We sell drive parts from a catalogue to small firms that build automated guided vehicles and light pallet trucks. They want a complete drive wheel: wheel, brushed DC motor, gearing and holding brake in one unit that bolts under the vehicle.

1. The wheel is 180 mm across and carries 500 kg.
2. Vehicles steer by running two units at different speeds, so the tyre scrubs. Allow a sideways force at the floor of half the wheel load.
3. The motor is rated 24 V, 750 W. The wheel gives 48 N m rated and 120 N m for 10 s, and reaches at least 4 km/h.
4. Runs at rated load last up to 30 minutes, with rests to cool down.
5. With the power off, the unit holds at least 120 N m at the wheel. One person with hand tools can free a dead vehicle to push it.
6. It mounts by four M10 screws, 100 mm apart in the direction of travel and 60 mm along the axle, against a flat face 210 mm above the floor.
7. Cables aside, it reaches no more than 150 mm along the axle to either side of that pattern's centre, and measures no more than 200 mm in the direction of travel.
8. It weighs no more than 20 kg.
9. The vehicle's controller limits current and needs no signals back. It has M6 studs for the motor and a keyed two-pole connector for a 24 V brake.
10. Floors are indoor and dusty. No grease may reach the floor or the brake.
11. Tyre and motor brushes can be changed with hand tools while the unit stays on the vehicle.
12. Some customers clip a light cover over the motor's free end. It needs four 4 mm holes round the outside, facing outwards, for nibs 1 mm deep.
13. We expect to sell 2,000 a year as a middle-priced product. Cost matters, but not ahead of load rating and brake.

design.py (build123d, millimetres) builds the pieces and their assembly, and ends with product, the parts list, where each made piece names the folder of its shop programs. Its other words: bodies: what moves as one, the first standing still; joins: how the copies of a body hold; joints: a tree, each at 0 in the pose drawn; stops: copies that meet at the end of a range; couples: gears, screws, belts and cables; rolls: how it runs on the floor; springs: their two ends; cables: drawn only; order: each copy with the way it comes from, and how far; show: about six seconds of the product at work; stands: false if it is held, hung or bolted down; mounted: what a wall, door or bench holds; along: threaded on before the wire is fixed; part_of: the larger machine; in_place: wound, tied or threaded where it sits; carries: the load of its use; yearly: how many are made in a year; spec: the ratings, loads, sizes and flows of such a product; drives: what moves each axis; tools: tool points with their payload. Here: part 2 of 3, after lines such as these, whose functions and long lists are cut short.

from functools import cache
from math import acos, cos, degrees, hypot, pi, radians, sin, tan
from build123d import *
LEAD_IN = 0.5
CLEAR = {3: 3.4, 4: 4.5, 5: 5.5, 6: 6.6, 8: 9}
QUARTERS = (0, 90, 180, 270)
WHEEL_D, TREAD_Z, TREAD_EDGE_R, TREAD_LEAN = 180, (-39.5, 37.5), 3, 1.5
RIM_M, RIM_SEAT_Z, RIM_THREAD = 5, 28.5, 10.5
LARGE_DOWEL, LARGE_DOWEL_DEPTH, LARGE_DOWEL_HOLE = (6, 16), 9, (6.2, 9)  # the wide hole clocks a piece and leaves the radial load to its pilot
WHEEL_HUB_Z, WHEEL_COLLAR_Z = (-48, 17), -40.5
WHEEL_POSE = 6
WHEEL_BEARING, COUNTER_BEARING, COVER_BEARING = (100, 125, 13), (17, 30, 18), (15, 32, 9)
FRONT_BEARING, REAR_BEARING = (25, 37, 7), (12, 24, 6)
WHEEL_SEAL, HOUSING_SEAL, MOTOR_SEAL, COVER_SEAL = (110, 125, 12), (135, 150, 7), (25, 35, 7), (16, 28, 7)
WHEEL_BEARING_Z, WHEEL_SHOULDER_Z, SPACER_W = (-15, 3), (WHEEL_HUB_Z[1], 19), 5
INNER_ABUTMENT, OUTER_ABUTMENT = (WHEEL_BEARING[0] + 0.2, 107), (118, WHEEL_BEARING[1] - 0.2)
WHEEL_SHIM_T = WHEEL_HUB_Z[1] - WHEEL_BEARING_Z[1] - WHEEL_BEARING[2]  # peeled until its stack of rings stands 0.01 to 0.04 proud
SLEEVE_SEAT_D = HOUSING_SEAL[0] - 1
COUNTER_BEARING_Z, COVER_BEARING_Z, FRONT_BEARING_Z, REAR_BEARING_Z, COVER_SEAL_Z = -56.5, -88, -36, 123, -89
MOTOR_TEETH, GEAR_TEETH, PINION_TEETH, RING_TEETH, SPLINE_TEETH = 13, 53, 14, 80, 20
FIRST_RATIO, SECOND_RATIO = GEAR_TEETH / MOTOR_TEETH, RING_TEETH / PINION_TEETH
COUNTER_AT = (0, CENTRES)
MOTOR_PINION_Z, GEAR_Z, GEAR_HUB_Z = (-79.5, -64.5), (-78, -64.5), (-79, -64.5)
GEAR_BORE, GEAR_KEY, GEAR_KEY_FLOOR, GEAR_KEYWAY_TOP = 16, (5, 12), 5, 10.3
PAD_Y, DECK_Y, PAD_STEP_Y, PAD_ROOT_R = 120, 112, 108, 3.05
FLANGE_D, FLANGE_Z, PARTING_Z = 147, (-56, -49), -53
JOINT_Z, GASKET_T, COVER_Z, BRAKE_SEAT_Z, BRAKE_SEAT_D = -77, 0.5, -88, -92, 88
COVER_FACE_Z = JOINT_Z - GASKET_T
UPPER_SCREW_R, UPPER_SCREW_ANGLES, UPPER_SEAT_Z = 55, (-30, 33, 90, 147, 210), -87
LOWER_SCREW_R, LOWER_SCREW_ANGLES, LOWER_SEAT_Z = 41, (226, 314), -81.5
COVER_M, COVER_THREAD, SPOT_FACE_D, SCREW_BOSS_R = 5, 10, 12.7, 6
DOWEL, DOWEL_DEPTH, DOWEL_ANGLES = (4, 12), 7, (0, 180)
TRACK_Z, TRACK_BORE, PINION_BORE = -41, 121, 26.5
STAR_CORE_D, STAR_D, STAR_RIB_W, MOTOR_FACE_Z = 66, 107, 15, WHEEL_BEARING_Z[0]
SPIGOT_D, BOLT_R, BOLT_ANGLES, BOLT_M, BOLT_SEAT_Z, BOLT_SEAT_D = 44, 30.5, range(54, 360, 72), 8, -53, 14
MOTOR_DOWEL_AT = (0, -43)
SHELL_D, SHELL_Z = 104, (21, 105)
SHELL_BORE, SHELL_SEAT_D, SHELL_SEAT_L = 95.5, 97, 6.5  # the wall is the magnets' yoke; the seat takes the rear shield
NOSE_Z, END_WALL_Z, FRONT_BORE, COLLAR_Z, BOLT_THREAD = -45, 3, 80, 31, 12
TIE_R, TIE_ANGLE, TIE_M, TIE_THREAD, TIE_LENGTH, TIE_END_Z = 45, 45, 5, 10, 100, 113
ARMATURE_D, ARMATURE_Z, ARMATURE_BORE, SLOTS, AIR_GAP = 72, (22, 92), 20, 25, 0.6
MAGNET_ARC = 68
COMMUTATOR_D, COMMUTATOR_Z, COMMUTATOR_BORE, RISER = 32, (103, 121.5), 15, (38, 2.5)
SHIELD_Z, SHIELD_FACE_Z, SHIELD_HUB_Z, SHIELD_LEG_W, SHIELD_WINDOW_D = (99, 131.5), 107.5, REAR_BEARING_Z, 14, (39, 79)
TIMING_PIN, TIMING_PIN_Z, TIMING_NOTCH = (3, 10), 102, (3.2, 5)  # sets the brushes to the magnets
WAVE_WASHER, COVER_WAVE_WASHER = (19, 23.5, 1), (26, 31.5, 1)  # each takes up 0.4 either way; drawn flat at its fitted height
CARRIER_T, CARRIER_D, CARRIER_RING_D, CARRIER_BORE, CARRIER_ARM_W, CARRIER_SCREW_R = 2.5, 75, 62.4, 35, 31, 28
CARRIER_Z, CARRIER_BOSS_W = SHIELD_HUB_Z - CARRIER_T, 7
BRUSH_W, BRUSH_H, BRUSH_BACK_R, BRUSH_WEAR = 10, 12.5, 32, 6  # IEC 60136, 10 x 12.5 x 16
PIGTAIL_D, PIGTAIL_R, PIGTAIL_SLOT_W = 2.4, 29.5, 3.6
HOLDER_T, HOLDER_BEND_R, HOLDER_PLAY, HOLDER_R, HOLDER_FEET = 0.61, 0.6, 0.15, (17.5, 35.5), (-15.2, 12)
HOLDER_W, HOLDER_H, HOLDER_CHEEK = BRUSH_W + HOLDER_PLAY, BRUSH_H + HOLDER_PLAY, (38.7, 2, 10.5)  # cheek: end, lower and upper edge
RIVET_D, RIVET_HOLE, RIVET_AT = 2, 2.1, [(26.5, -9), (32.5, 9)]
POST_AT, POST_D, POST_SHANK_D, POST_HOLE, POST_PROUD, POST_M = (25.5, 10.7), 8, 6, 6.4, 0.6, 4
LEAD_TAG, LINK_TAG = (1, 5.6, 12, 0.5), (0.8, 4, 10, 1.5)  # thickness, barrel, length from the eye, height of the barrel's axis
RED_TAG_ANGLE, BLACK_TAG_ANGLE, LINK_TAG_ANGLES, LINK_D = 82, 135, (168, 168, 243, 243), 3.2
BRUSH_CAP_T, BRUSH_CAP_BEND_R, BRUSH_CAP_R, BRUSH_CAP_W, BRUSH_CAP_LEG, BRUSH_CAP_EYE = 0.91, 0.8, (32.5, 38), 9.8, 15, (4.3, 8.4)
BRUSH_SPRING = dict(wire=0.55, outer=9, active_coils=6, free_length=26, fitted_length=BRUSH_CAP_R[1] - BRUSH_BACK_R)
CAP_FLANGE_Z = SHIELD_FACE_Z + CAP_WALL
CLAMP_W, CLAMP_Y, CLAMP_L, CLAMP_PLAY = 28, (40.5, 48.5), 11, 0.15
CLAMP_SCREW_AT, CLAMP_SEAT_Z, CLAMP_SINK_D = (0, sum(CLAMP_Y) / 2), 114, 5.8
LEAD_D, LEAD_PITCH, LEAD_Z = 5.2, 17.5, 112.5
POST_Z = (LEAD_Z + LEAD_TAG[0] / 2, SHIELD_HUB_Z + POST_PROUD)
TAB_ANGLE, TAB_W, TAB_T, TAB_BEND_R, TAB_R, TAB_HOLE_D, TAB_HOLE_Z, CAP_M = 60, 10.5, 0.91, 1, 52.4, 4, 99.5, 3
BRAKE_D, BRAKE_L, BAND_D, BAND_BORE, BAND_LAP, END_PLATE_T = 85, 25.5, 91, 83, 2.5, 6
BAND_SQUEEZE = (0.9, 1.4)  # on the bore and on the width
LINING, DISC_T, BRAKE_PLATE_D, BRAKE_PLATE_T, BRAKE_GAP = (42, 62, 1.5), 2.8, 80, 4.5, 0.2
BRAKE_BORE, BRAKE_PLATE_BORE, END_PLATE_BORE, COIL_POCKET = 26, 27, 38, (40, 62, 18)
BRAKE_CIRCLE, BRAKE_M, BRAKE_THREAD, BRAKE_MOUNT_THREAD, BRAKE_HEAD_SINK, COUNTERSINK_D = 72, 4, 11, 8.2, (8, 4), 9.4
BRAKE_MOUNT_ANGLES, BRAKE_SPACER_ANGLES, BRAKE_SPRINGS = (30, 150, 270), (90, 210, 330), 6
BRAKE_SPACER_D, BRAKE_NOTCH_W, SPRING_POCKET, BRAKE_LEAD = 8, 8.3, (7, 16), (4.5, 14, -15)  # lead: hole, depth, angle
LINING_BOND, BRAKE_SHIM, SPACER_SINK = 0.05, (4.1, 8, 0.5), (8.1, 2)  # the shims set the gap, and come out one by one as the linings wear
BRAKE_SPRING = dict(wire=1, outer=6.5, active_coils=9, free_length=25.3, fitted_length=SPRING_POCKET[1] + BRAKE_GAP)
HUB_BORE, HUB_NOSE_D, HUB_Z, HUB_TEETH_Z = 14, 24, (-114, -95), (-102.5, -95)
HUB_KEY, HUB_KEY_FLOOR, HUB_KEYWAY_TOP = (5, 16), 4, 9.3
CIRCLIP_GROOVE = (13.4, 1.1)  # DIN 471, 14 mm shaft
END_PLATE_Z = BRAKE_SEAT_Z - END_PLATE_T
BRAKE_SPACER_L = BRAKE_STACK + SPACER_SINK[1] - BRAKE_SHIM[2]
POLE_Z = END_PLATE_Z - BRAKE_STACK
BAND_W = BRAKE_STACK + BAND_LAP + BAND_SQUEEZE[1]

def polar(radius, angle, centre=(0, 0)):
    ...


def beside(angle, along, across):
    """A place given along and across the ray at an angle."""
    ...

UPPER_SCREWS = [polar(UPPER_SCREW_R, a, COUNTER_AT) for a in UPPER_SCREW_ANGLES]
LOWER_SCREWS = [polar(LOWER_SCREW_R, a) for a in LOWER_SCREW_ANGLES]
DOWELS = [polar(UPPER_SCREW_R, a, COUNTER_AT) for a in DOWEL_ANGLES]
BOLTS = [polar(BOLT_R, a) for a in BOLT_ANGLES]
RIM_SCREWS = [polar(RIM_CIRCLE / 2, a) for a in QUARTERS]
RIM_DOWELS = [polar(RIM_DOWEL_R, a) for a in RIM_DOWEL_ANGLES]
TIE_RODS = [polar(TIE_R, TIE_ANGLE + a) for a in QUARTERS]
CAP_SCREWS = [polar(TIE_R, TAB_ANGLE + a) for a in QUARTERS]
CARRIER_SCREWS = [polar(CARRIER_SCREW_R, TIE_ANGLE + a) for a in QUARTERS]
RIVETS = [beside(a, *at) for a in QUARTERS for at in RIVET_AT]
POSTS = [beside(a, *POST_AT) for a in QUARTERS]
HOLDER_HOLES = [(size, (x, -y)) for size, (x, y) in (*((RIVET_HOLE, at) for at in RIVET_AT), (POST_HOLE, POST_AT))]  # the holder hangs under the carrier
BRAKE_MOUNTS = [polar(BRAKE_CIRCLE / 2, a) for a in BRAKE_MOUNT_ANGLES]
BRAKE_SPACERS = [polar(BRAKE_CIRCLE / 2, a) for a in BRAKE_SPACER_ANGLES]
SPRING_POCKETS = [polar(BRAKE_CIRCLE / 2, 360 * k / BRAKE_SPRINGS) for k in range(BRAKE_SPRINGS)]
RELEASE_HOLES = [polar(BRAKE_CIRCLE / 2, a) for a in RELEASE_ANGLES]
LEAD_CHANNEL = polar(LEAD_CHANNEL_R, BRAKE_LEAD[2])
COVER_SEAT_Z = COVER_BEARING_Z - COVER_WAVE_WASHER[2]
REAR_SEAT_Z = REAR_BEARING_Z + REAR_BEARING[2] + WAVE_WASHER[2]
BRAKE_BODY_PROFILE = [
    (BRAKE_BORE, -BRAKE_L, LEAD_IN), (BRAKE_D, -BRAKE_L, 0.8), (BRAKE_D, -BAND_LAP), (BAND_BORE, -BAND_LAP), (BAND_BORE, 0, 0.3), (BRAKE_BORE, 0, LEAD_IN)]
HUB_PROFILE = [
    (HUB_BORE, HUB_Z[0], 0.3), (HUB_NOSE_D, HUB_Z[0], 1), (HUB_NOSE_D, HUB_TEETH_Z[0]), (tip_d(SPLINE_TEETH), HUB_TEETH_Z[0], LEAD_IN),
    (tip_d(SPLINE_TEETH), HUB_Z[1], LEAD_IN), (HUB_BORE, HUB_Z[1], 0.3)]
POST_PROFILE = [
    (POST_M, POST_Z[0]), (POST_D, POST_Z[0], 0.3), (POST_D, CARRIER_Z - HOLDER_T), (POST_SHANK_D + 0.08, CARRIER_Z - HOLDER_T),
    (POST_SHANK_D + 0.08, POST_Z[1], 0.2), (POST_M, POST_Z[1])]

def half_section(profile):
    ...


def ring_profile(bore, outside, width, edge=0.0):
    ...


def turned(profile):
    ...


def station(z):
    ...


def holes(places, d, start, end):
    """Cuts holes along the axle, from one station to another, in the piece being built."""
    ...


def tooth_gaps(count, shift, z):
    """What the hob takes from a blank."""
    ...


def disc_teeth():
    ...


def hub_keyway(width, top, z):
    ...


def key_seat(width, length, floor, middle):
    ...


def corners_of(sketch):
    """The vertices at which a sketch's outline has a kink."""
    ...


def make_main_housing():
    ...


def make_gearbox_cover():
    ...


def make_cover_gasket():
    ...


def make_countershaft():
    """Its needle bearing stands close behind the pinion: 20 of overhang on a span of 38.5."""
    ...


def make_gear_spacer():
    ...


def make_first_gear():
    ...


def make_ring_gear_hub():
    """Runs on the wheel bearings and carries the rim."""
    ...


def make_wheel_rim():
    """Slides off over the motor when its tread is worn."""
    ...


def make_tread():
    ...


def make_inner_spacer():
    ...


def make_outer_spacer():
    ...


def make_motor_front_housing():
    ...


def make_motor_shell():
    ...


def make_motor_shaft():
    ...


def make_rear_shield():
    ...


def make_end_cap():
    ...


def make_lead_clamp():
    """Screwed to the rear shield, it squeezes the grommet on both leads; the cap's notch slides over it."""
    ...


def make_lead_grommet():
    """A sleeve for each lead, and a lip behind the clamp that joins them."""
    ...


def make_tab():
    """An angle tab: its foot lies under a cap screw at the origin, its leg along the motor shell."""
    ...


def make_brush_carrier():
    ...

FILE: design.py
def make_brush_holder():
    """A hat section along x, open at both ends; two cheeks at the outer end guide the brush cap."""
    t, bend, half, high = HOLDER_T, HOLDER_BEND_R, HOLDER_W / 2, HOLDER_H
    cheek_end, cheek_low, cheek_high = HOLDER_CHEEK
    with BuildPart() as holder:
        with BuildSketch(Plane.YZ.offset(HOLDER_R[0])) as hat:
            left, right = ([(way * half, high), (way * half, 0), (foot, 0), (foot, t), (way * (half + t), t), (way * (half + t), high + t)]
                           for way, foot in zip((-1, 1), HOLDER_FEET))
            Polygon(*right, *reversed(left), align=None)
            for way in (-1, 1):
                for y, z, radius in ((half, high, bend), (half + t, t, bend), (half, 0, bend + t), (half + t, high + t, bend + t)):
                    fillet(hat.vertices().sort_by_distance((way * y, z))[0], radius)
        extrude(amount=HOLDER_R[1] - HOLDER_R[0])
        with BuildSketch(station(cheek_low)):
            with Locations(*[(HOLDER_R[1], way * (half + t / 2)) for way in (-1, 1)]):
                Rectangle(cheek_end - HOLDER_R[1], t, align=(Align.MIN, Align.CENTER))
        extrude(amount=cheek_high - cheek_low)
        for size, at in HOLDER_HOLES:
            holes([at], size, 0, t)
    return holder.part


def brush_cap_flat(end):
    """The brush cap's foot and eye, with its leg laid flat as far as x = end."""
    start, half, (hole, eye) = BRUSH_CAP_R[0], BRUSH_CAP_W / 2, BRUSH_CAP_EYE
    shoulder = BRUSH_CAP_R[1] - BRUSH_CAP_BEND_R - BRUSH_CAP_T
    with BuildSketch() as flat:
        with BuildLine():
            bow = CenterArc(POST_AT, eye / 2, 45, 190)
            Polyline(bow @ 1, (start, 0.5), (start, -half), (end, -half), (end, half), (shoulder, half), bow @ 0)
        make_face()
        with Locations(POST_AT):
            Circle(hole / 2, mode=Mode.SUBTRACT)
    return flat.sketch


def make_brush_cap():
    """The pigtail's terminal: its eye lies under the screw of a post, and its leg closes the holder and seats the spring."""
    t, bend, seat = BRUSH_CAP_T, BRUSH_CAP_BEND_R, BRUSH_CAP_R[1]
    start = seat - bend - t / 2
    with BuildPart() as cap:
        extrude(brush_cap_flat(start), t, dir=(0, 0, 1))
        with BuildSketch(Plane.XZ) as leg:
            Polygon((start, 0), (seat, 0), (seat, -BRUSH_CAP_LEG), (seat + t, -BRUSH_CAP_LEG), (seat + t, t), (start, t), align=None)
            fillet(leg.vertices().sort_by_distance((seat, 0))[0], bend)
            fillet(leg.vertices().sort_by_distance((seat + t, t))[0], bend + t)
        extrude(amount=BRUSH_CAP_W / 2, both=True)
    return cap.part


def make_terminal_post():
    """Tapped through: a lead's tag is screwed to its head, a link's tag and the brush cap to its shank, metal on metal.

    The knurl on its shank takes the torque of both screws.
    """
    return turned(POST_PROFILE)


def spring_tube(wire, outer, fitted_length, **_):  # the room that a coil spring takes
    return turned(ring_profile(outer - 2 * wire, outer, fitted_length))


def make_brush_spring():
    return spring_tube(**BRUSH_SPRING)


# ---- Brake

def make_brake_body():
    """The magnet body, with its pole face at z = 0."""
    lead_d, lead_depth, lead_angle = BRAKE_LEAD
    with BuildPart() as body:
        revolve(half_section(BRAKE_BODY_PROFILE), Axis.Z)
        with BuildSketch():
            Circle(COIL_POCKET[1] / 2)
            Circle(COIL_POCKET[0] / 2, mode=Mode.SUBTRACT)
        extrude(amount=-COIL_POCKET[2], mode=Mode.SUBTRACT)
        holes(SPRING_POCKETS, SPRING_POCKET[0], 0, -SPRING_POCKET[1])
        holes([LEAD_CHANNEL], SPRING_POCKET[0], 0, -COIL_POCKET[2])  # the coil's leads go down this channel to their hole
        holes(BRAKE_SPACERS + BRAKE_MOUNTS, SPACER_SINK[0], 0, -SPACER_SINK[1])
        holes(BRAKE_SPACERS, BRAKE_M, 0, -BRAKE_THREAD)
        holes(BRAKE_MOUNTS + RELEASE_HOLES, CLEAR[BRAKE_M], 0, -BRAKE_L)
        holes(BRAKE_MOUNTS, BRAKE_HEAD_SINK[0], -BRAKE_L, BRAKE_HEAD_SINK[1] - BRAKE_L)
        with BuildSketch(Plane((*polar(BRAKE_D / 2, lead_angle), -lead_depth), z_dir=polar(-1, lead_angle))):
            Circle(lead_d / 2)
        extrude(amount=(BRAKE_D - COIL_POCKET[1]) / 2 + 2, mode=Mode.SUBTRACT)
    return body.part


def make_brake_armature():
    """Its notches ride on the spacers, which take the torque. Without power, two M4 x 30 screws through the body draw it back and free the wheel."""
    with BuildPart() as plate:
        with BuildSketch() as outline:
            Circle(BRAKE_PLATE_D / 2)
            with PolarLocations(BRAKE_CIRCLE / 2 + 5, 6, BRAKE_MOUNT_ANGLES[0]):
                SlotCenterToCenter(10, BRAKE_NOTCH_W, mode=Mode.SUBTRACT)
            fillet(corners_of(outline), 1)
            Circle(BRAKE_PLATE_BORE / 2, mode=Mode.SUBTRACT)
        extrude(amount=BRAKE_PLATE_T)
        holes(RELEASE_HOLES, BRAKE_M, 0, BRAKE_PLATE_T)
    return plate.part


def make_brake_end_plate():
    with BuildPart() as plate:
        with BuildSketch():
            Circle(BAND_D / 2)
            Circle(END_PLATE_BORE / 2, mode=Mode.SUBTRACT)
        extrude(amount=END_PLATE_T)
        holes(BRAKE_MOUNTS, CLEAR[BRAKE_M], 0, END_PLATE_T)
        with Locations(*[(*at, END_PLATE_T) for at in BRAKE_SPACERS]):
            CounterSinkHole(CLEAR[BRAKE_M] / 2, COUNTERSINK_D / 2, counter_sink_angle=90)
    return plate.part


def make_brake_disc():
    with BuildPart() as disc:
        with BuildSketch():
            Circle(LINING[1] / 2)
            add(disc_teeth(), mode=Mode.SUBTRACT)
        extrude(amount=DISC_T)
    return disc.part


def make_brake_hub():
    with BuildPart() as hub:
        revolve(half_section(HUB_PROFILE), Axis.Z)
        extrude(tooth_gaps(SPLINE_TEETH, 0, HUB_TEETH_Z[0]), HUB_TEETH_Z[1] - HUB_TEETH_Z[0], mode=Mode.SUBTRACT)
        extrude(hub_keyway(HUB_KEY[0], HUB_KEYWAY_TOP, HUB_Z[0]), HUB_Z[1] - HUB_Z[0], mode=Mode.SUBTRACT)
    return hub.part


BRAKE_SPACER_PROFILE = [(4.2, 0), (BRAKE_SPACER_D, 0, 0.3), (BRAKE_SPACER_D, BRAKE_SPACER_L, 0.3), (4.2, BRAKE_SPACER_L)]


def make_brake_spacer():
    return turned(BRAKE_SPACER_PROFILE)


def make_brake_spring():
    return spring_tube(**BRAKE_SPRING)


def make_dust_band():
    with BuildPart() as band:
        revolve(half_section(ring_profile(BAND_BORE - BAND_SQUEEZE[0], BAND_D, BAND_W)), Axis.Z)
        fillet(band.edges().filter_by(GeomType.CIRCLE).group_by(SortBy.RADIUS)[-1], 1)
    return band.part


# ---- Bought parts

SOCKET_HEADS = {3: (5.5, 2.5), 4: (7, 3), 5: (8.5, 4), 6: (10, 5), 8: (13, 6)}  # ISO 4762: head, key
WASHER, SMALL_WASHER = (5.3, 10, 1), (3.2, 7, 0.5)  # ISO 7089 M5 and M3
LOCK_WASHER = (8.1, 12.7, 2)  # DIN 7980 M8
LUG_EYE, LUG_REACH, LUG_BARREL, SLEEVE_L = (6.5, 11), 10.5, (5.6, 8), 14


def make_socket_screw(d, length):
    head, key = SOCKET_HEADS[d]
    with BuildPart() as screw:
        revolve(half_section([(0, -length), (d, -length, d / 10), (d, 0), (head, 0), (head, d, d / 10), (0, d)]), Axis.Z)
        with BuildSketch(station(d)):
            RegularPolygon(key / 2, 6, major_radius=False)
        extrude(amount=-0.55 * d, mode=Mode.SUBTRACT)
    return screw.part


def make_button_screw(d, length):
    with BuildPart() as screw:
        with BuildSketch(Plane.XZ):
            with BuildLine():
                dome = RadiusArc((0.39 * d, 0.55 * d), (0.95 * d, 0.08 * d), 1.1 * d)
                Polyline(dome @ 1, (0.95 * d, 0), (d / 2, 0), (d / 2, d / 10 - length), (0.4 * d, -length), (0, -length), (0, 0.55 * d), dome @ 0)
            make_face()
        revolve(axis=Axis.Z)
        with BuildSketch(station(0.55 * d)):
            RegularPolygon(0.3125 * d, 6, major_radius=False)
        extrude(amount=-0.35 * d, mode=Mode.SUBTRACT)
    return screw.part


def make_countersunk_screw(d, length):
    with BuildPart() as screw:
        revolve(half_section([(0, -length), (d, -length, d / 10), (d, -0.62 * d), (2.24 * d, 0), (0, 0)]), Axis.Z)
        with BuildSketch():
            RegularPolygon(0.3125 * d, 6, major_radius=False)
        extrude(amount=-0.44 * d, mode=Mode.SUBTRACT)
    return screw.part


def make_dome_nut():
    with BuildPart() as nut:
        with BuildSketch():
            RegularPolygon(4, 6, major_radius=False)
        extrude(amount=4)
        Cylinder(3.8, 10, align=(Align.CENTER, Align.CENTER, Align.MIN))
        fillet(nut.edges().sort_by(Axis.Z)[-1], 3.6)
        holes([(0, 0)], TIE_M, 0, 6)
    return nut.part


def make_pin(d, start, end):
    return turned([(0, start), (d, start, 0.4), (d, end, 0.4), (0, end)])


def make_rivet(grip):
    return turned([(0, -grip - 1.2), (3.5, -grip - 1.2, 1), (3.5, -grip), (RIVET_D, -grip), (RIVET_D, 0), (3.5, 0), (3.5, 1.2, 1), (0, 1.2)])


def make_bearing(bore, outside, width):
    """The inner and the outer ring of a ball bearing."""
    shoulder = bore + 0.32 * (outside - bore)
    return turned(ring_profile(bore, shoulder, width, 0.2)), turned(ring_profile(shoulder + 0.1, outside, width, 0.3))


def make_lip_seal(bore, outside, width):
    """Closed at z = 0; the lip points toward the grease."""
    heel, tight = bore + 0.4 * (outside - bore), outside + 0.3
    return turned([(bore + 0.6, 0), (tight, 0, 0.3), (tight, width, 0.4), (outside - 3, width), (outside - 3, 2), (heel, 2),
                   (heel - 1, 0.85 * width), (bore + 1, 0.85 * width), (bore - 0.5, 0.7 * width), (bore + 0.6, 0.4 * width)])


def make_wear_sleeve():
    bore, width = SLEEVE_SEAT_D - 0.1, TRACK_Z - LEAD_IN - FLANGE_Z[1]
    return turned([(bore, 0), (HOUSING_SEAL[0], 0), (HOUSING_SEAL[0], width, 0.3), (bore, width)])


def make_key(width, length):
    with BuildPart() as key:
        extrude(key_seat(width, length, 0, 0), width)
    return key.part


def make_circlip():
    with BuildPart() as clip:
        with BuildSketch():
            Circle(8.8)
            with Locations(polar(8.6, 20), polar(8.6, -20)):
                Circle(1.9)
                Circle(0.85, mode=Mode.SUBTRACT)
            Circle(CIRCLIP_GROOVE[0] / 2, mode=Mode.SUBTRACT)
            Rectangle(12, 2, align=(Align.MIN, Align.CENTER), mode=Mode.SUBTRACT)
        extrude(amount=1)
    return clip.part


def make_magnet():
    with BuildPart() as magnet:
        revolve(half_section(ring_profile(ARMATURE_D + 2 * AIR_GAP, SHELL_BORE - 0.1, ARMATURE_Z[1] - ARMATURE_Z[0], 1)), Axis.Z, MAGNET_ARC)
    return magnet.part


def armature_slots():
    with BuildSketch(station(ARMATURE_Z[0])) as slots:
        with PolarLocations(0, SLOTS):
            Polygon((22, -1.2), (33, -2.5), (34.5, -0.9), (34.5, 0.9), (33, 2.5), (22, 1.2), align=None)
    return slots.sketch


def make_armature_core():
    start, end = ARMATURE_Z
    with BuildPart() as core:
        with BuildSketch(station(start)):
            Circle(ARMATURE_D / 2)
            Circle(ARMATURE_BORE / 2, mode=Mode.SUBTRACT)
            with PolarLocations(ARMATURE_D / 2, SLOTS):
                Rectangle(5, 1.8, mode=Mode.SUBTRACT)
        extrude(amount=end - start)
        extrude(armature_slots(), end - start, mode=Mode.SUBTRACT)
    return core.part


def make_armature_winding():
    start, end = ARMATURE_Z
    head = COMMUTATOR_Z[0] - end
    with BuildPart() as winding:
        for face, tip in ((start, start - head), (end, end + head)):
            revolve(half_section([(40, face), (67, face), (64, tip, 4), (30, tip, 1)]), Axis.Z)
        extrude(armature_slots(), end - start)
    return winding.part


def make_commutator():
    start, end = COMMUTATOR_Z
    with BuildPart() as commutator:
        revolve(half_section([(COMMUTATOR_BORE, start), (RISER[0], start), (RISER[0], start + RISER[1]), (COMMUTATOR_D, start + RISER[1]),
                              (COMMUTATOR_D, end, 0.3), (COMMUTATOR_BORE, end)]), Axis.Z)
        with BuildSketch(station(start)):
            with PolarLocations(COMMUTATOR_D / 2 + 2, SLOTS):
                Rectangle(6, 0.6)
        extrude(amount=end - start, mode=Mode.SUBTRACT)
    return commutator.part


def make_carbon_brush():
    with BuildPart() as brush:
        with BuildSketch(Plane.YZ):
            RectangleRounded(BRUSH_W, BRUSH_H, HOLDER_BEND_R)
        extrude(amount=BRUSH_BACK_R)
        Cylinder(COMMUTATOR_D / 2, BRUSH_H, mode=Mode.SUBTRACT)
        with BuildSketch(Plane.YZ.offset(BRUSH_BACK_R)):
            Circle(BRUSH_SPRING["outer"] / 2 - BRUSH_SPRING["wire"] - 0.1)
        extrude(amount=1.5)
    return brush.part


def make_ring_lug():
    """For an M6 stud; the barrel lies along -z, the eye along +z."""
    with BuildPart() as lug:
        revolve(half_section([(LEAD_D - 1, -LUG_BARREL[1]), (LUG_BARREL[0], -LUG_BARREL[1]), (LUG_BARREL[0], 2), (0, 5), (0, 0), (LEAD_D - 1, 0)]), Axis.Z)
        with BuildSketch(Plane.XZ):
            Polygon((-2.5, 1), (2.5, 1), (5.1, LUG_REACH - 1.9), (-5.1, LUG_REACH - 1.9), align=None)
            with Locations((0, LUG_REACH)):
                Circle(LUG_EYE[1] / 2)
                Circle(LUG_EYE[0] / 2, mode=Mode.SUBTRACT)
        extrude(amount=0.5, both=True)
    return lug.part


def make_ring_tag(thickness, barrel, length, rise):
    """For an M4 screw; the eye lies on z = 0, the barrel along +x."""
    neck = POST_D / 2 + 1
    with BuildPart() as tag:
        with BuildSketch():
            Circle(POST_D / 2)
            Rectangle(neck + 1, 0.6 * barrel, align=(Align.MIN, Align.CENTER))
            Circle(BRUSH_CAP_EYE[0] / 2, mode=Mode.SUBTRACT)
        extrude(amount=thickness)
        with Locations(Plane((neck, 0, rise), z_dir=(1, 0, 0))):
            add(turned([(0, 0), (barrel, 0, 0.8), (barrel, length - neck), (barrel - 1.4, length - neck), (barrel - 1.4, 1.5), (0, 1.5)]))
    return tag.part


def make_lug_sleeve():
    barrel, length = LUG_BARREL
    return turned([(LEAD_D, -SLEEVE_L), (LEAD_D + 0.8, -SLEEVE_L), (barrel + 1.2, -length), (barrel + 1.2, 0), (barrel, 0), (barrel, -length - 1)])


def make_brake_grommet():
    return turned([(2.9, -5), (BRAKE_LEAD[0] + 0.2, -5), (BRAKE_LEAD[0] + 0.2, 0), (7, 0), (7, 2, 0.5), (2.9, 2)])


def make_bore_plug():
    return turned([(0, -1), (BRAKE_BORE + 4, -1, 0.5), (BRAKE_BORE + 4, 0), (BRAKE_BORE + 0.5, 0), (BRAKE_BORE + 0.5, 7, 1), (BRAKE_BORE - 4, 7), (BRAKE_BORE - 4, 0.5), (0, 0.5)])


def make_release_plug():
    return turned([(0, -1), (7, -1, 0.5), (7, 0), (CLEAR[BRAKE_M] + 0.3, 0), (CLEAR[BRAKE_M] + 0.3, 5, 0.5), (0, 5)])


def make_brake_plug():
    with BuildPart() as plug:
        Box(9.6, 5.4, 19.6, align=(Align.CENTER, Align.CENTER, Align.MAX))
        with Locations((0, 3.7, -13)):
            Box(3.4, 2, 11)
        holes([(-2.1, 0), (2.1, 0)], 2.6, -19.6, -10)
    return plug.part


# ---- Places

AXLE = Pos(0, 0, WHEEL_D / 2) * Plane.YZ.location


def on_axle(z=0.0, at=(0, 0), turn=0.0, flip=False):
    return AXLE * Pos(*at, z) * Rot(0, 0, turn) * Rot(180 * flip, 0, 0)


def point(z, at=(0, 0)):
    return [round(v, 3) for v in on_axle(z, at).position]


WHEEL = on_axle(turn=WHEEL_POSE)
COUNTERSHAFT = on_axle(at=COUNTER_AT, turn=90 + WHEEL_POSE * SECOND_RATIO)
ROTOR = on_axle(turn=90 - WHEEL_POSE * SECOND_RATIO * FIRST_RATIO)
BRUSH_Z, BRUSH_CAP_Z = CARRIER_Z - HOLDER_H / 2, POST_Z[1] + LINK_TAG[0]
BLACK_TAG, RED_TAG = on_axle(POST_Z[0], POSTS[0], BLACK_TAG_ANGLE, flip=True), on_axle(POST_Z[0], POSTS[1], RED_TAG_ANGLE, flip=True)
LINK_TAGS = [on_axle(POST_Z[1], at, a + turn) for at, a, turn in zip(POSTS, QUARTERS, LINK_TAG_ANGLES)]
DISC_Z = END_PLATE_Z - LINING[2] - LINING_BOND - DISC_T
RED_LUG = Plane((201.5, -14, 101), x_dir=(1, 0, 0.02), z_dir=(0.02, 0.65, -1))
BLACK_LUG = Plane((198, -45, 83), x_dir=(1, 0, 0.28), z_dir=(0.28, 0, -1))
BRAKE_PLUG_AT = (POLE_Z - BRAKE_LEAD[1] + 20, 62, 45)

if __name__ == "__main__":
    wheel_inner, wheel_outer = make_bearing(*WHEEL_BEARING)
    counter_inner, counter_outer = make_bearing(*COUNTER_BEARING)
    cover_inner, cover_outer = make_bearing(*COVER_BEARING)
    front_inner, front_outer = make_bearing(*FRONT_BEARING)
    rear_inner, rear_outer = make_bearing(*REAR_BEARING)
    motor_bolt, lock_washer, rim_screw = make_socket_screw(BOLT_M, 50), turned(ring_profile(*LOCK_WASHER)), make_socket_screw(RIM_M, 20)
    cover_screw, short_cover_screw = make_socket_screw(COVER_M, 20), make_socket_screw(COVER_M, 12)
    cap_screw, brake_screw, plate_screw = make_socket_screw(CAP_M, 10), make_socket_screw(BRAKE_M, 45), make_countersunk_screw(BRAKE_M, 25)
    cap_washer, washer = turned(ring_profile(*SMALL_WASHER)), turned(ring_profile(*WASHER))
    dowel, tie_rod, dome_nut, rivet = make_pin(DOWEL[0], 0, DOWEL[1]), make_pin(TIE_M, -TIE_LENGTH, 0), make_dome_nut(), make_rivet(CARRIER_T + HOLDER_T)
    magnet, holder, brush, brush_spring, tab = make_magnet(), make_brush_holder(), make_carbon_brush(), make_brush_spring(), make_tab()
    lining, brake_spacer, brake_spring = turned(ring_profile(*LINING)), make_brake_spacer(), make_brake_spring()
    coil = turned(ring_profile(COIL_POCKET[0] + 0.2, COIL_POCKET[1] - 0.2, COIL_POCKET[2] - 1, 0.5))
    lug, sleeve, large_dowel = make_ring_lug(), make_lug_sleeve(), make_pin(LARGE_DOWEL[0], 0, LARGE_DOWEL[1])
    post, brush_cap, terminal_screw = make_terminal_post(), make_brush_cap(), make_button_screw(POST_M, 6)
    lead_tag, link_tag = make_ring_tag(*LEAD_TAG), make_ring_tag(*LINK_TAG)
    brake_shim, release_plug = turned(ring_profile(*BRAKE_SHIM)), make_release_plug()

    assembly = Compound(children=[
        AXLE * make_main_housing(),  # Main housing-1
        on_axle(COVER_FACE_Z) * make_cover_gasket(),  # Cover gasket-1
        AXLE * make_gearbox_cover(),  # Gearbox cover-1
        *[on_axle(JOINT_Z + DOWEL_DEPTH - DOWEL[1], at) * dowel for at in DOWELS],  # Dowel
        *[on_axle(UPPER_SEAT_Z, at, flip=True) * washer for at in UPPER_SCREWS],  # Cover washer
        *[on_axle(UPPER_SEAT_Z - WASHER[2], at, flip=True) * cover_screw for at in UPPER_SCREWS],  # Cover screw
        *[on_axle(LOWER_SEAT_Z, at, flip=True) * short_cover_screw for at in LOWER_SCREWS],  # Short cover screw
        on_axle(COVER_SEAL_Z) * make_lip_seal(*COVER_SEAL),  # Cover seal-1
        on_axle(COVER_SEAT_Z, COUNTER_AT) * turned(ring_profile(*COVER_WAVE_WASHER)),  # Cover wave washer-1
        on_axle(COVER_BEARING_Z, COUNTER_AT) * cover_outer,  # Cover bearing outer-1
        on_axle(COUNTER_BEARING_Z, COUNTER_AT) * counter_outer,  # Countershaft bearing outer-1
        on_axle(FLANGE_Z[1]) * make_wear_sleeve(),  # Wear sleeve-1

        COUNTERSHAFT * make_countershaft(),  # Countershaft-1
        COUNTERSHAFT * make_first_gear(),  # First gear-1
        COUNTERSHAFT * Pos(GEAR_KEY_FLOOR, 0, sum(GEAR_Z) / 2) * make_key(*GEAR_KEY),  # Gear key-1
        COUNTERSHAFT * Pos(0, 0, GEAR_Z[1]) * make_gear_spacer(),  # Gear spacer-1
        COUNTERSHAFT * Pos(0, 0, COVER_BEARING_Z) * cover_inner,  # Cover bearing inner-1
        COUNTERSHAFT * Pos(0, 0, COUNTER_BEARING_Z) * counter_inner,  # Countershaft bearing inner-1

        WHEEL * make_wheel_rim(),  # Wheel rim-1
        WHEEL * make_tread(),  # Tread-1
        WHEEL * make_ring_gear_hub(),  # Ring gear hub-1
        *[WHEEL * Pos(*at, RIM_SEAT_Z) * rim_screw for at in RIM_SCREWS],  # Rim screw
        *[WHEEL * Pos(*at, WHEEL_HUB_Z[1] - LARGE_DOWEL_DEPTH) * large_dowel for at in RIM_DOWELS],  # Rim dowel
        *[WHEEL * Pos(0, 0, z) * wheel_outer for z in WHEEL_BEARING_Z],  # Wheel bearing outer
        *[on_axle(z) * wheel_inner for z in WHEEL_BEARING_Z],  # Wheel bearing inner
        WHEEL * Pos(0, 0, WHEEL_BEARING_Z[1] - SPACER_W) * make_outer_spacer(),  # Outer spacer-1
        on_axle(WHEEL_BEARING_Z[1] - SPACER_W) * make_inner_spacer(),  # Inner spacer-1
        WHEEL * Pos(0, 0, WHEEL_HUB_Z[1] - WHEEL_SHIM_T) * turned(ring_profile(*OUTER_ABUTMENT, WHEEL_SHIM_T)),  # Outer shim-1
        on_axle(WHEEL_HUB_Z[1] - WHEEL_SHIM_T) * turned(ring_profile(*INNER_ABUTMENT, WHEEL_SHIM_T)),  # Inner shim-1
        WHEEL * Pos(0, 0, WHEEL_HUB_Z[0]) * make_lip_seal(*HOUSING_SEAL),  # Housing seal-1
        WHEEL * Pos(0, 0, COLLAR_Z) * Rot(180, 0, 0) * make_lip_seal(*WHEEL_SEAL),  # Wheel seal-1

        AXLE * make_motor_front_housing(),  # Motor front housing-1
        on_axle(MOTOR_FACE_Z + LARGE_DOWEL_DEPTH - LARGE_DOWEL[1], MOTOR_DOWEL_AT) * large_dowel,  # Motor dowel-1
        *[on_axle(BOLT_SEAT_Z, at, flip=True) * lock_washer for at in BOLTS],  # Lock washer
        *[on_axle(BOLT_SEAT_Z - LOCK_WASHER[2], at, flip=True) * motor_bolt for at in BOLTS],  # Motor bolt
        on_axle(NOSE_Z + MOTOR_SEAL[2], flip=True) * make_lip_seal(*MOTOR_SEAL),  # Motor seal-1
        on_axle(FRONT_BEARING_Z) * front_outer,  # Front bearing outer-1
        on_axle(SHELL_Z[0]) * make_motor_shell(),  # Motor shell-1
        *[on_axle(ARMATURE_Z[0], turn=a - MAGNET_ARC / 2) * magnet for a in QUARTERS],  # Field magnet
        AXLE * make_rear_shield(),  # Rear shield-1
        on_axle(TIMING_PIN_Z, (SHELL_D / 2 - 0.2, 0)) * Rot(0, -90, 0) * make_pin(TIMING_PIN[0], 0, TIMING_PIN[1]),  # Timing pin-1
        on_axle(REAR_BEARING_Z) * rear_outer,  # Rear bearing outer-1
        on_axle(REAR_SEAT_Z - WAVE_WASHER[2]) * turned(ring_profile(*WAVE_WASHER)),  # Wave washer-1
        *[on_axle(TIE_END_Z, at) * tie_rod for at in TIE_RODS],  # Tie rod
        *[on_axle(SHIELD_FACE_Z, at) * washer for at in TIE_RODS],  # Tie washer

        *[on_axle(SHIELD_FACE_Z + WASHER[2], at) * dome_nut for at in TIE_RODS],  # Dome nut

        ROTOR * make_motor_shaft(),  # Motor shaft-1
        ROTOR * make_armature_core(),  # Armature core-1
        ROTOR * make_armature_winding(),  # Armature winding-1
        ROTOR * make_commutator(),  # Commutator-1
        ROTOR * Pos(0, 0, FRONT_BEARING_Z) * front_inner,  # Front bearing inner-1
        ROTOR * Pos(0, 0, REAR_BEARING_Z) * rear_inner,  # Rear bearing inner-1

        on_axle(CARRIER_Z) * make_brush_carrier(),  # Brush carrier-1
        *[on_axle(CARRIER_Z, at, flip=True) * cap_screw for at in CARRIER_SCREWS],  # Carrier screw
        *[on_axle(CARRIER_Z, turn=a, flip=True) * holder for a in QUARTERS],  # Brush holder
        *[on_axle(SHIELD_HUB_Z, at) * rivet for at in RIVETS],  # Holder rivet
        *[on_axle(BRUSH_Z, turn=a) * brush for a in QUARTERS],  # Carbon brush
        *[on_axle(BRUSH_Z, polar(BRUSH_BACK_R, a), a) * Rot(0, 90, 0) * brush_spring for a in QUARTERS],  # Brush spring
        *[on_axle(at=at) * post for at in POSTS],  # Terminal post
        *[place * link_tag for place in LINK_TAGS],  # Link tag
        *[on_axle(BRUSH_CAP_Z, turn=a) * brush_cap for a in QUARTERS],  # Brush cap
        *[on_axle(BRUSH_CAP_Z + BRUSH_CAP_T, at) * terminal_screw for at in POSTS],  # Brush screw
        *[place * lead_tag for place in (BLACK_TAG, RED_TAG)],  # Lead tag
        *[place * Pos(0, 0, LEAD_TAG[0]) * terminal_screw for place in (BLACK_TAG, RED_TAG)],  # Terminal screw

        AXLE * make_end_cap(),  # End cap-1
        AXLE * make_lead_grommet(),  # Lead grommet-1
        AXLE * make_lead_clamp(),  # Lead clamp-1
        on_axle(CLAMP_SEAT_Z, CLAMP_SCREW_AT) * make_socket_screw(CAP_M, 12),  # Clamp screw-1
        *[on_axle(CAP_FLANGE_Z, at, TAB_ANGLE + a) * tab for at, a in zip(CAP_SCREWS, QUARTERS)],  # Tab
        *[on_axle(CAP_FLANGE_Z + TAB_T, at) * cap_washer for at in CAP_SCREWS],  # Cap washer
        *[on_axle(CAP_FLANGE_Z + TAB_T + SMALL_WASHER[2], at) * cap_screw for at in CAP_SCREWS],  # Cap screw
        *[end.location * lug for end in (RED_LUG, BLACK_LUG)],  # Ring lug
        *[end.location * sleeve for end in (RED_LUG, BLACK_LUG)],  # Lug sleeve

        ROTOR * make_brake_hub(),  # Brake hub-1
        ROTOR * Pos(HUB_KEY_FLOOR, 0, sum(HUB_Z) / 2) * make_key(*HUB_KEY),  # Hub key-1
        ROTOR * Pos(0, 0, HUB_Z[0] - 1) * make_circlip(),  # Circlip-1
        ROTOR * Pos(0, 0, DISC_Z) * make_brake_disc(),  # Brake disc-1
        *[ROTOR * Pos(0, 0, z) * lining for z in (DISC_Z + DISC_T + LINING_BOND, DISC_Z - LINING_BOND - LINING[2])],  # Brake lining
        on_axle(END_PLATE_Z) * make_brake_end_plate(),  # Brake end plate-1
        on_axle(POLE_Z + BRAKE_GAP) * make_brake_armature(),  # Brake armature-1
        on_axle(POLE_Z) * make_brake_body(),  # Brake body-1
        on_axle(POLE_Z - COIL_POCKET[2]) * coil,  # Brake coil-1
        *[on_axle(POLE_Z - SPRING_POCKET[1], at) * brake_spring for at in SPRING_POCKETS],  # Brake spring
        *[on_axle(POLE_Z - SPACER_SINK[1], at) * brake_shim for at in BRAKE_SPACERS + BRAKE_MOUNTS],  # Brake shim
        *[on_axle(END_PLATE_Z - BRAKE_SPACER_L, at) * brake_spacer for at in BRAKE_SPACERS + BRAKE_MOUNTS],  # Brake spacer
        *[on_axle(BRAKE_SEAT_Z - 0.22, at) * plate_screw for at in BRAKE_SPACERS],  # End plate screw
        *[on_axle(POLE_Z - BRAKE_L + BRAKE_HEAD_SINK[1], at, flip=True) * brake_screw for at in BRAKE_MOUNTS],  # Brake screw
        on_axle(POLE_Z - BRAKE_L) * make_bore_plug(),  # Bore plug-1
        *[on_axle(POLE_Z - BRAKE_L, at) * release_plug for at in RELEASE_HOLES],  # Release plug
        on_axle(POLE_Z - BAND_LAP) * make_dust_band(),  # Dust band-1
        on_axle(POLE_Z - BRAKE_LEAD[1], polar(BRAKE_D / 2, BRAKE_LEAD[2]), BRAKE_LEAD[2]) * Rot(0, 90, 0) * make_brake_grommet(),  # Brake grommet-1
        Pos(BRAKE_PLUG_AT) * make_brake_plug(),  # Brake plug-1
    ])


# ---- Product

MOTOR_RPM, RATED_NM, PEAK_NM, WHEEL_LOAD_KG = 3000, 48, 120, 500
MOTOR_SIDE, BRAKE_SIDE = [1, 0, 0], [-1, 0, 0]
BLACK = "#1d1d22 paint"
ARMATURE = "motor armature 24 V 750 W, 72 x 70, 25 slots, with its 25-bar commutator 32 x 18.5: wound, fused, skimmed and balanced on the supplied shaft"
NEEDLE_BEARING = "needle roller and angular contact ball bearing NKIA 5903, 17 x 30 x 18"


def made(name, material, finish, **more):
    return {name: {"folder": name.lower().replace(" ", "_"), "material": material, "finish": finish, **more}}


def bought(name, what, finish, material, grams, **more):
    return {name: {"bought": what, "finish": finish, "material": material, "grams": grams, **more}}


def threads(places, d, pitch, start, end):
    return [{"male": False, "d": d, "pitch": pitch, "from": [*at, start], "to": [*at, end]} for at in places]


def copies(name, count):
    return [f"{name}-{k + 1}" for k in range(count)]


def put(names, way, travel):
    return {"put": [names] if isinstance(names, str) else names, "from": [round(v, 4) for v in way], "travel": travel}


def rings(bearing, number=1):
    return [f"{bearing} bearing inner-{number}", f"{bearing} bearing outer-{number}"]


def radial(angle):
    return [0, *polar(1, angle)]


def wire(d, finish, *stops):
    return {"d": d, "finish": finish, "through": [["frame", list(at), list(way)] for at, way in stops]}


def mouth(place, tag, way=1):
    """Where a wire leaves a tag's barrel, or with way = -1 enters it."""
    return (place * Pos(tag[2], 0, tag[3])).position, place.x_axis.direction * way


def brush_link(first, finish, *course):
    """4 mm2, from one post to the opposite one, behind the carrier, between the shield's hub and its bosses; course: angle, radius, height over the carrier."""
    return wire(LINK_D, finish, mouth(LINK_TAGS[first], LINK_TAG), *[(point(SHIELD_HUB_Z + lift, polar(radius, a)), radial(a + 90)) for a, radius, lift in course],
                mouth(LINK_TAGS[first + 2], LINK_TAG, -1))


def pigtail(angle):
    """3 mm2 of braid, from the brush through the carrier's slot, in a slack loop to its weld on the brush cap."""
    top = BRUSH_CAP_Z + BRUSH_CAP_T + PIGTAIL_D / 2
    return wire(PIGTAIL_D, "copper", (point(BRUSH_Z + BRUSH_H / 2, polar(PIGTAIL_R, angle)), MOTOR_SIDE), (point(SHIELD_HUB_Z, polar(PIGTAIL_R, angle)), MOTOR_SIDE),
                (point(top + 2, beside(angle, 27, -6)), radial(angle - 90)), (point(top + 1.5, beside(angle, 31, -10)), radial(angle)),
                (point(top, beside(angle, 35, -5)), radial(angle + 90)), (point(top, beside(angle, 35, 1)), radial(angle + 90)))


def brake_lead(side, finish):
    z, angle = POLE_Z - BRAKE_LEAD[1] + 0.8 * side, BRAKE_LEAD[2]
    return wire(1.6, finish, (point(z, polar(COIL_POCKET[1] / 2, angle)), radial(angle)), (point(z, polar(BRAKE_D / 2 + 4, angle)), radial(angle)),
                (Vector(BRAKE_PLUG_AT) + (2.1 * side, 0, 0), (0, 0, -1)))


product = {
    "name": "AGV brushed drive wheel unit, 180 mm",
    "yearly": 2000,
    "pieces": {
        **made("Main housing", "ductile iron", BLACK),
        **made("Gearbox cover", "aluminium A356", BLACK),
        **made("Cover gasket", "card", "#4f6b58 plastic"),  # nitrile-bound gasket fibre
        **made("Countershaft", "case-hardening steel 16MnCr5", "steel"),
        **made("First gear", "case-hardening steel 16MnCr5", "steel"),
        **made("Gear spacer", "mild steel S235", "steel"),
        **made("Ring gear hub", "alloy steel 42CrMo4", "blackened steel"),
        **made("Wheel rim", "ductile iron", "#45454f paint"),
        **made("Tread", "rubber", "#6f7762 plastic"),  # hot-cast polyurethane rubber (ISO 1629 AU), 95 Shore A: poured on the primed rim and cured at 110 C
        **made("Inner spacer", "mild steel S235", "steel"),
        **made("Outer spacer", "mild steel S235", "steel"),
        **made("Motor front housing", "ductile iron", "blackened steel", threads=[
            *threads(TIE_RODS, TIE_M, 0.8, SHELL_Z[0], SHELL_Z[0] - TIE_THREAD), *threads(BOLTS, BOLT_M, 1.25, MOTOR_FACE_Z, MOTOR_FACE_Z + BOLT_THREAD)]),
        **made("Motor shell", "mild steel S235", BLACK),
        **made("Motor shaft", "alloy steel 42CrMo4", "steel"),
        **made("Rear shield", "aluminium A380", BLACK),
        **made("Brush carrier", "phenolic laminate", "#6b4226 plastic"),
        **made("Brush holder", "brass C260", "brass"),
        **made("Brush spring", "stainless steel 304", "stainless steel"),
        **made("Brush cap", "copper", "copper"),
        **made("Terminal post", "brass C360", "brass"),
        **made("End cap", "PBT-GF30 V0", "#1d1d22 plastic"),
        **made("Lead grommet", "rubber NBR", "black rubber"),
        **made("Lead clamp", "PBT-GF30 V0", "#1d1d22 plastic"),
        **made("Tab", "steel DC01", "zinc steel"),
        **made("Brake body", "mild steel S235", "zinc steel"),
        **made("Brake armature", "mild steel S235", "blackened steel"),
        **made("Brake end plate", "steel C45", "blackened steel"),
        **made("Brake disc", "steel C45", "blackened steel"),
        **made("Brake hub", "steel C45", "blackened steel"),
        **made("Brake spacer", "stainless steel 303", "stainless steel"),
        **made("Brake spring", "spring steel", "steel"),
        **made("Dust band", "rubber NBR", "black rubber"),
        **bought("Armature core", ARMATURE, "steel", "silicon steel", 1400),
        **bought("Armature winding", ARMATURE, "copper", "copper", 470),
        **bought("Commutator", ARMATURE, "copper", "copper", 66),
        **bought("Field magnet", "ferrite arc magnet Y30, 95.4 x 73.2 x 70", "#3a3a3c paint", "ferrite", 190),
        **bought("Carbon brush", "copper-graphite brush 10 x 12.5 x 16 with pigtail, 25 A, 60 A for 10 s", "#4a3f3a paint", "copper graphite", 9),
        **bought("Wheel bearing inner", "ball bearing 61820-2RS C3, 100 x 125 x 13", "steel", "bearing steel", 120),
        **bought("Wheel bearing outer", "ball bearing 61820-2RS C3, 100 x 125 x 13", "steel", "bearing steel", 190),
        **{f"Cover bearing {ring}": {"bought": "BEARING 6002"} for ring in ("inner", "outer")},
        **bought("Front bearing inner", "ball bearing 6805-2Z C3, 25 x 37 x 7", "steel", "bearing steel", 8),
        **bought("Front bearing outer", "ball bearing 6805-2Z C3, 25 x 37 x 7", "steel", "bearing steel", 14),
        **bought("Rear bearing inner", "ball bearing 6901-2Z C3, 12 x 24 x 6", "steel", "bearing steel", 4),
        **bought("Rear bearing outer", "ball bearing 6901-2Z C3, 12 x 24 x 6", "steel", "bearing steel", 7),
        **bought("Countershaft bearing inner", NEEDLE_BEARING, "steel", "bearing steel", 17),  # needles toward the pinion; the balls take the wave washer's push
        **bought("Countershaft bearing outer", NEEDLE_BEARING, "steel", "bearing steel", 30),
        **bought("Inner shim", "laminated steel shim 100.2 x 107 x 1.5, peels by 0.025", "steel", "steel DC01", 9),
        **bought("Outer shim", "laminated steel shim 118 x 124.8 x 1.5, peels by 0.025", "steel", "steel DC01", 10),
        **bought("Wear sleeve", "shaft wear sleeve 134 x 135 x 7.5, hardened, plunge-ground to Ra 0.4", "stainless steel", "stainless steel 420", 14),
        **bought("Wheel seal", "radial shaft lip seal 110 x 125 x 12 NBR", "black rubber", "rubber NBR", 45),
        **bought("Housing seal", "radial shaft lip seal 135 x 150 x 7 NBR", "black rubber", "rubber NBR", 35),
        **bought("Motor seal", "radial shaft lip seal 25 x 35 x 7 NBR", "black rubber", "rubber NBR", 6),
        **bought("Cover seal", "radial shaft lip seal 16 x 28 x 7 NBR", "black rubber", "rubber NBR", 5),
        **bought("Wave washer", "wave washer 19 x 23.5, free height 2", "steel", "spring steel", 1),
        **bought("Cover wave washer", "wave washer 26 x 31.5, free height 2", "steel", "spring steel", 1),
        **bought("Lock washer", "spring lock washer DIN 7980, 8.1 x 12.7 x 2", "blackened steel", "spring steel", 1),
        **bought("Bore plug", "push-in blanking plug for a 26 hole", "black rubber", "rubber NBR", 2),
        **bought("Release plug", "push-in blanking plug for a 4.5 hole", "black rubber", "rubber NBR", 0.2),
        **bought("Brake shim", "shim rings DIN 988 4 x 8 x 0.1, stack of five", "steel", "steel DC01", 0.15),
        **bought("Gear key", "parallel key DIN 6885 A 5 x 5 x 12", "steel", "steel C45", 2.1),
        **bought("Hub key", "parallel key DIN 6885 A 5 x 5 x 16", "steel", "steel C45", 2.9),
        **bought("Circlip", "circlip DIN 471 14 x 1", "blackened steel", "spring steel", 0.8, flexible=True),
        **bought("Brake coil", "potted brake coil 24 V 25 W, 40 x 62 x 17", "copper", "copper", 160),
        **bought("Brake lining", "asbestos-free friction lining 42 x 62 x 1.5, ground to 0.02", "#3b302b plastic", "friction material", 5),
        **bought("Brake grommet", "sleeve grommet for a 4.5 hole", "black rubber", "rubber NBR", 0.2),
        **bought("Brake plug", "keyed 2-pole plug, 4.2 pitch, 9 A", "white plastic", "PA6", 2),
        **bought("Ring lug", "tubular crimp lug for an M6 stud, 6 mm2, 50 A, 150 A for 10 s", "zinc steel", "tinned copper", 2),
        **bought("Lead tag", "crimp ring terminal for M4, 6 mm2, 50 A, 150 A for 10 s", "zinc steel", "tinned copper", 1.2),
        **bought("Link tag", "crimp ring terminal for M4, 4 mm2, 35 A, 100 A for 10 s", "zinc steel", "tinned copper", 0.6),
        **bought("Lug sleeve", "heat-shrink sleeve 8 x 16", "black rubber", "rubber", 0.3),
        "Dowel": {"bought": "ISO2338 4x12"},
        "Cover screw": {"bought": "ISO4762 M5x20", "finish": "zinc steel"},
        "Cover washer": {"bought": "ISO7089 M5", "finish": "zinc steel"},
        "Timing pin": {"bought": "ISO2338 3x10"},
        "Short cover screw": {"bought": "ISO4762 M5x12", "finish": "zinc steel"},
        "Rim screw": {"bought": "ISO4762 M5x20"},  # class 12.9, tightened to 9 N m
        "Rim dowel": {"bought": "ISO2338 6x16"},
        "Motor dowel": {"bought": "ISO2338 6x16"},
        "Motor bolt": {"bought": "ISO4762 M8x50"},
        "Tie rod": {"bought": "ROD M5x100"},
        "Tie washer": {"bought": "ISO7089 M5", "finish": "blackened steel"},
        "Dome nut": {"bought": "DIN1587 M5", "finish": "blackened steel"},  # tightened crosswise to 1.5 N m, no more: they bear on the die-cast shield
        "Carrier screw": {"bought": "ISO4762 M3x10"},
        "Holder rivet": {"bought": "RIVET 2x3.11", "finish": "brass"},
        "Brush screw": {"bought": "ISO7380 M4x6", "finish": "zinc steel"},
        "Terminal screw": {"bought": "ISO7380 M4x6", "finish": "zinc steel"},
        "Clamp screw": {"bought": "ISO4762 M3x12"},
        "Cap washer": {"bought": "ISO7089 M3", "finish": "blackened steel"},
        "Cap screw": {"bought": "ISO4762 M3x10", "finish": "blackened steel"},
        "End plate screw": {"bought": "ISO10642 M4x25"},
        "Brake screw": {"bought": "ISO4762 M4x45"},
    },
    # The brake disc also floats along its spline, and the brushes follow their wear in the holders
    "bodies": {
        "frame": ["Main housing-1"],
        "wheel": ["Ring gear hub-1", "Wheel rim-1", "Tread-1", "Outer spacer-1", "Outer shim-1", "Housing seal-1", "Wheel seal-1",
                  *copies("Rim screw", len(RIM_SCREWS)), *copies("Rim dowel", 2), *copies("Wheel bearing outer", 2)],
        "countershaft": ["Countershaft-1", "First gear-1", "Gear key-1", "Gear spacer-1", "Cover bearing inner-1", "Countershaft bearing inner-1"],
        "rotor": ["Motor shaft-1", "Armature core-1", "Armature winding-1", "Commutator-1", "Front bearing inner-1", "Rear bearing inner-1",
                  "Brake hub-1", "Hub key-1", "Circlip-1", "Brake disc-1", *copies("Brake lining", 2)],
        "brake armature": ["Brake armature-1"],
    },
    "joins": [
        ["Tread-1", "Wheel rim-1", "overmould"],
        ["Wheel seal-1", "Wheel rim-1", "press"],
        *[[copy, "Ring gear hub-1", "press"] for copy in ("Housing seal-1", *copies("Wheel bearing outer", 2), *copies("Rim dowel", 2))],
        *[[copy, "Main housing-1", "press"] for copy in ("Wear sleeve-1", *copies("Dowel", 2))],
        ["Cover seal-1", "Gearbox cover-1", "press"],
        *[[copy, "Countershaft-1", "press"] for copy in ("First gear-1", "Cover bearing inner-1", "Countershaft bearing inner-1")],
        *[[copy, "Motor shaft-1", "press"] for copy in ("Armature core-1", "Commutator-1", "Front bearing inner-1", "Rear bearing inner-1")],
        ["Armature winding-1", "Commutator-1", "weld"],  # the ends of the 25 coils are fused to the risers
        *[[copy, "Motor front housing-1", "press"] for copy in ("Motor seal-1", "Motor dowel-1")],
        *[[copy, "Brush carrier-1", "press"] for copy in copies("Terminal post", 4)],
        ["Timing pin-1", "Rear shield-1", "press"],
        ["Circlip-1", "Motor shaft-1", "snap"],
        *[[copy, "Motor shell-1", "glue"] for copy in copies("Field magnet", 4)],
        *[[copy, "Brake disc-1", "glue"] for copy in copies("Brake lining", 2)],
        ["Brake coil-1", "Brake body-1", "glue"],
        *[[copy, "Brake body-1", "press"] for copy in ("Bore plug-1", "Brake grommet-1", *copies("Release plug", 2))],
        ["Dust band-1", "Brake body-1", "press"],  # stretched on
        *[[f"Lug sleeve-{k}", f"Ring lug-{k}", "crimp"] for k in (1, 2)],  # the lug is crimped on its lead, and the sleeve shrunk over both
    ],
    "joints": [
        {"name": "wheel", "type": "hinge", "on": "frame", "moves": "wheel", "at": point(0), "axis": MOTOR_SIDE},
        {"name": "countershaft", "type": "hinge", "on": "frame", "moves": "countershaft", "at": point(COUNTER_BEARING_Z, COUNTER_AT), "axis": MOTOR_SIDE},
        {"name": "rotor", "type": "hinge", "on": "frame", "moves": "rotor", "at": point(FRONT_BEARING_Z), "axis": MOTOR_SIDE},
        {"name": "brake", "type": "slide", "on": "frame", "moves": "brake armature", "at": point(POLE_Z), "axis": BRAKE_SIDE, "range": [0, BRAKE_GAP]},
    ],
    "stops": [
        {"joint": "brake", "at": 0, "between": ["Brake armature-1", "Brake lining-2"]},
        {"joint": "brake", "at": BRAKE_GAP, "between": ["Brake armature-1", "Brake body-1"]},
    ],
    "couples": [
        {"follows": "countershaft", "drive": "wheel", "ratio": SECOND_RATIO, "between": ["Countershaft-1", "Ring gear hub-1"]},
        {"follows": "rotor", "drive": "countershaft", "ratio": -FIRST_RATIO, "between": ["Motor shaft-1", "First gear-1"]},
    ],
    "springs": [{"copy": copy, "from": ["frame", point(POLE_Z - SPRING_POCKET[1], at)], "to": ["brake armature", point(POLE_Z + BRAKE_GAP, at)]}
                for copy, at in zip(copies("Brake spring", BRAKE_SPRINGS), SPRING_POCKETS)],
    # 2.4 N m x 23.3 x 0.9 gives 50 N m and 4.4 km/h; the brake's 370 N on two linings give 6.7 N m, or 157 N m at the wheel.
    # The motor is closed and rated for 30 minutes: shell, housing and vehicle take up its 190 W of loss.
    # At 157 N m the countershaft's needle bearing carries 4.4 kN (static rating 14.6) and its 6002 1.1 kN (2.85), and the hub key bears 44 MPa;
    #   at 48 N m the needle bearing lasts 24,000 h.
    # The rim's pilot carries the wheel load. Its four screws clamp with 42 kN, which holds 440 N m by friction; the dowels back them up.
    "drives": [{"joint": "wheel", "by": ["Field magnet-1", "Armature core-1"], "rated": RATED_NM, "peak": PEAK_NM,
                "speed": round(6 * MOTOR_RPM / FIRST_RATIO / SECOND_RATIO), "brake": True}],
    "tools": [{"on": "Main housing-1", "at": point(0, (0, PAD_Y)), "payload_kg": WHEEL_LOAD_KG}],  # no tool: the vehicle's weight on the pads
    # Motor rail: 24 V, 39 A rated and 100 A for 10 s, from the vehicle's fuse and current-limiting H-bridge, by the red and the black
    #   6 mm2 lead with M6 lugs, through the lead clamp to crimped tags on posts 2 and 1; 4 mm2 links with crimped tags feed posts 4 and 3.
    #   Each post feeds its brush by the brush cap and the pigtail: 16 A/cm2 rated, 40 at the peak, which warms the leads by 15 K. Nothing is soldered.
    # Brake rail: 24 V, 1 A, from the controller's fused brake output with its suppressor, by the two-pole plug and two 0.5 mm2 leads.
    # The vehicle's emergency stop cuts both rails, and the springs apply the brake. The unit has no board, encoder or sensor.
    "cables": [
        wire(LEAD_D, "#c8283c plastic", mouth(RED_TAG, LEAD_TAG), *[(point(LEAD_Z, (-LEAD_PITCH / 2, y)), (0, 0, 1)) for y in CLAMP_Y],
             ((133, -24, 152), (1, -0.3, 0.15)), ((170, -30, 150), (1, 0, -0.42)), ((190, -28, 133.5), (0.7, 0.25, -0.9)),
             (RED_LUG.from_local_coords((0, 0, -SLEEVE_L)), RED_LUG.z_dir), (RED_LUG.from_local_coords((0, 0, -LUG_BARREL[1])), RED_LUG.z_dir)),
        wire(LEAD_D, "black rubber", mouth(BLACK_TAG, LEAD_TAG), *[(point(LEAD_Z, (LEAD_PITCH / 2, y)), (0, 0, 1)) for y in CLAMP_Y],
             ((130, -5, 157), (1, -0.9, 0.45)), ((159.5, -32, 157.5), (1, -0.6, -0.45)), ((181, -40, 135), (0.55, -0.2, -1)),
             (BLACK_LUG.from_local_coords((0, 0, -SLEEVE_L)), BLACK_LUG.z_dir), (BLACK_LUG.from_local_coords((0, 0, -LUG_BARREL[1])), BLACK_LUG.z_dir)),
        brush_link(0, "black rubber", (75, 17.6, 1.7), (110, 17.2, 3.2), (135, 17.4, 4.9), (160, 18, 4.9), (175, 19.8, 3.6)),
        brush_link(1, "#c8283c plastic", (160, 16.8, 1.6), (195, 16.8, 1.6), (240, 17.5, 1.7)),
        *[pigtail(a) for a in QUARTERS],
        brake_lead(1, "black rubber"),
        brake_lead(-1, "black rubber"),
    ],
    # Screws and nuts go in with medium thread locker, and both gear stages are greased before they are closed.
    # The winder presses core and commutator on the shaft in one indexing fixture, bars in line with slots; it winds, fuses and impregnates
    #   the armature, skims the commutator true to the journals and balances the rotor to G2.5.
    # The brushes go in from outside once the shield is on. To change one: end cap off, one screw out; for the top one the lead clamp too.
    # The motor stands nose up while the hub goes on its journal. The shims let the motor bolts clamp the inner rings, and the rim screws the outer ones.
    # The brake is shimmed to its gap on the bonded disc. Two release screws keep the disc free until the brake is screwed on.
    "order": [
        {"group": "rotor", "steps": [
            {"put": ["Motor shaft-1"]},
            put(["Armature core-1", "Armature winding-1", "Commutator-1"], MOTOR_SIDE, 125),
            put(rings("Rear"), MOTOR_SIDE, 12),
            put(rings("Front"), BRAKE_SIDE, 90)]},
        {"group": "field", "steps": [{"put": ["Motor shell-1"]}, put(copies("Field magnet", 4), BRAKE_SIDE, 75)]},
        {"group": "brush gear", "steps": [
            {"put": ["Brush carrier-1"]},
            put(copies("Brush holder", 4), BRAKE_SIDE, 15),
            put(copies("Holder rivet", 8), BRAKE_SIDE, 15),
            put(copies("Terminal post", 4), BRAKE_SIDE, 20),
            put(copies("Link tag", 4), MOTOR_SIDE, 10)]},
        {"group": "shield", "steps": [
            {"put": ["Rear shield-1"]},
            put("Timing pin-1", radial(0), 12),
            put("Wave washer-1", BRAKE_SIDE, 32),
            put("@brush gear", BRAKE_SIDE, 25),
            put(copies("Carrier screw", 4), BRAKE_SIDE, 35),
            put(copies("Lead tag", 2), BRAKE_SIDE, 20),
            put(copies("Terminal screw", 2), BRAKE_SIDE, 22)]},
        {"group": "motor", "steps": [
            {"put": ["Motor front housing-1"]},
            put("@rotor", MOTOR_SIDE, 140),
            put("Motor seal-1", BRAKE_SIDE, 82),
            put("Motor dowel-1", BRAKE_SIDE, 12),
            put(copies("Tie rod", 4), MOTOR_SIDE, 120),
            put("@field", MOTOR_SIDE, 110),
            put("@shield", MOTOR_SIDE, 32),
            put(copies("Tie washer", 4), MOTOR_SIDE, 26),
            put(copies("Dome nut", 4), MOTOR_SIDE, 26),
            *[put(f"{name}-{k + 1}", radial(a), 40) for k, a in enumerate(QUARTERS) for name in ("Carbon brush", "Brush spring", "Brush cap")],
            put(copies("Brush screw", 4), MOTOR_SIDE, 15),
            put("Lead grommet-1", MOTOR_SIDE, 28),
            put("Lead clamp-1", MOTOR_SIDE, 28),
            put("Clamp screw-1", MOTOR_SIDE, 32),
            put("End cap-1", MOTOR_SIDE, 28),
            put(copies("Tab", 4), MOTOR_SIDE, 42),
            put(copies("Cap washer", 4), MOTOR_SIDE, 26),
            put(copies("Cap screw", 4), MOTOR_SIDE, 36)]},
        {"group": "hub", "steps": [
            {"put": ["Ring gear hub-1"]},
            put(rings("Wheel", 1), MOTOR_SIDE, 34),
            put(["Inner spacer-1", "Outer spacer-1"], MOTOR_SIDE, 21),
            put(rings("Wheel", 2), MOTOR_SIDE, 16),
            put(copies("Rim dowel", 2), MOTOR_SIDE, 10),
            put("Housing seal-1", BRAKE_SIDE, 10)]},
        {"group": "tyre", "steps": [{"put": ["Wheel rim-1"]}, {"put": ["Tread-1"], "in_place": "poured"}, put("Wheel seal-1", MOTOR_SIDE, 22)]},
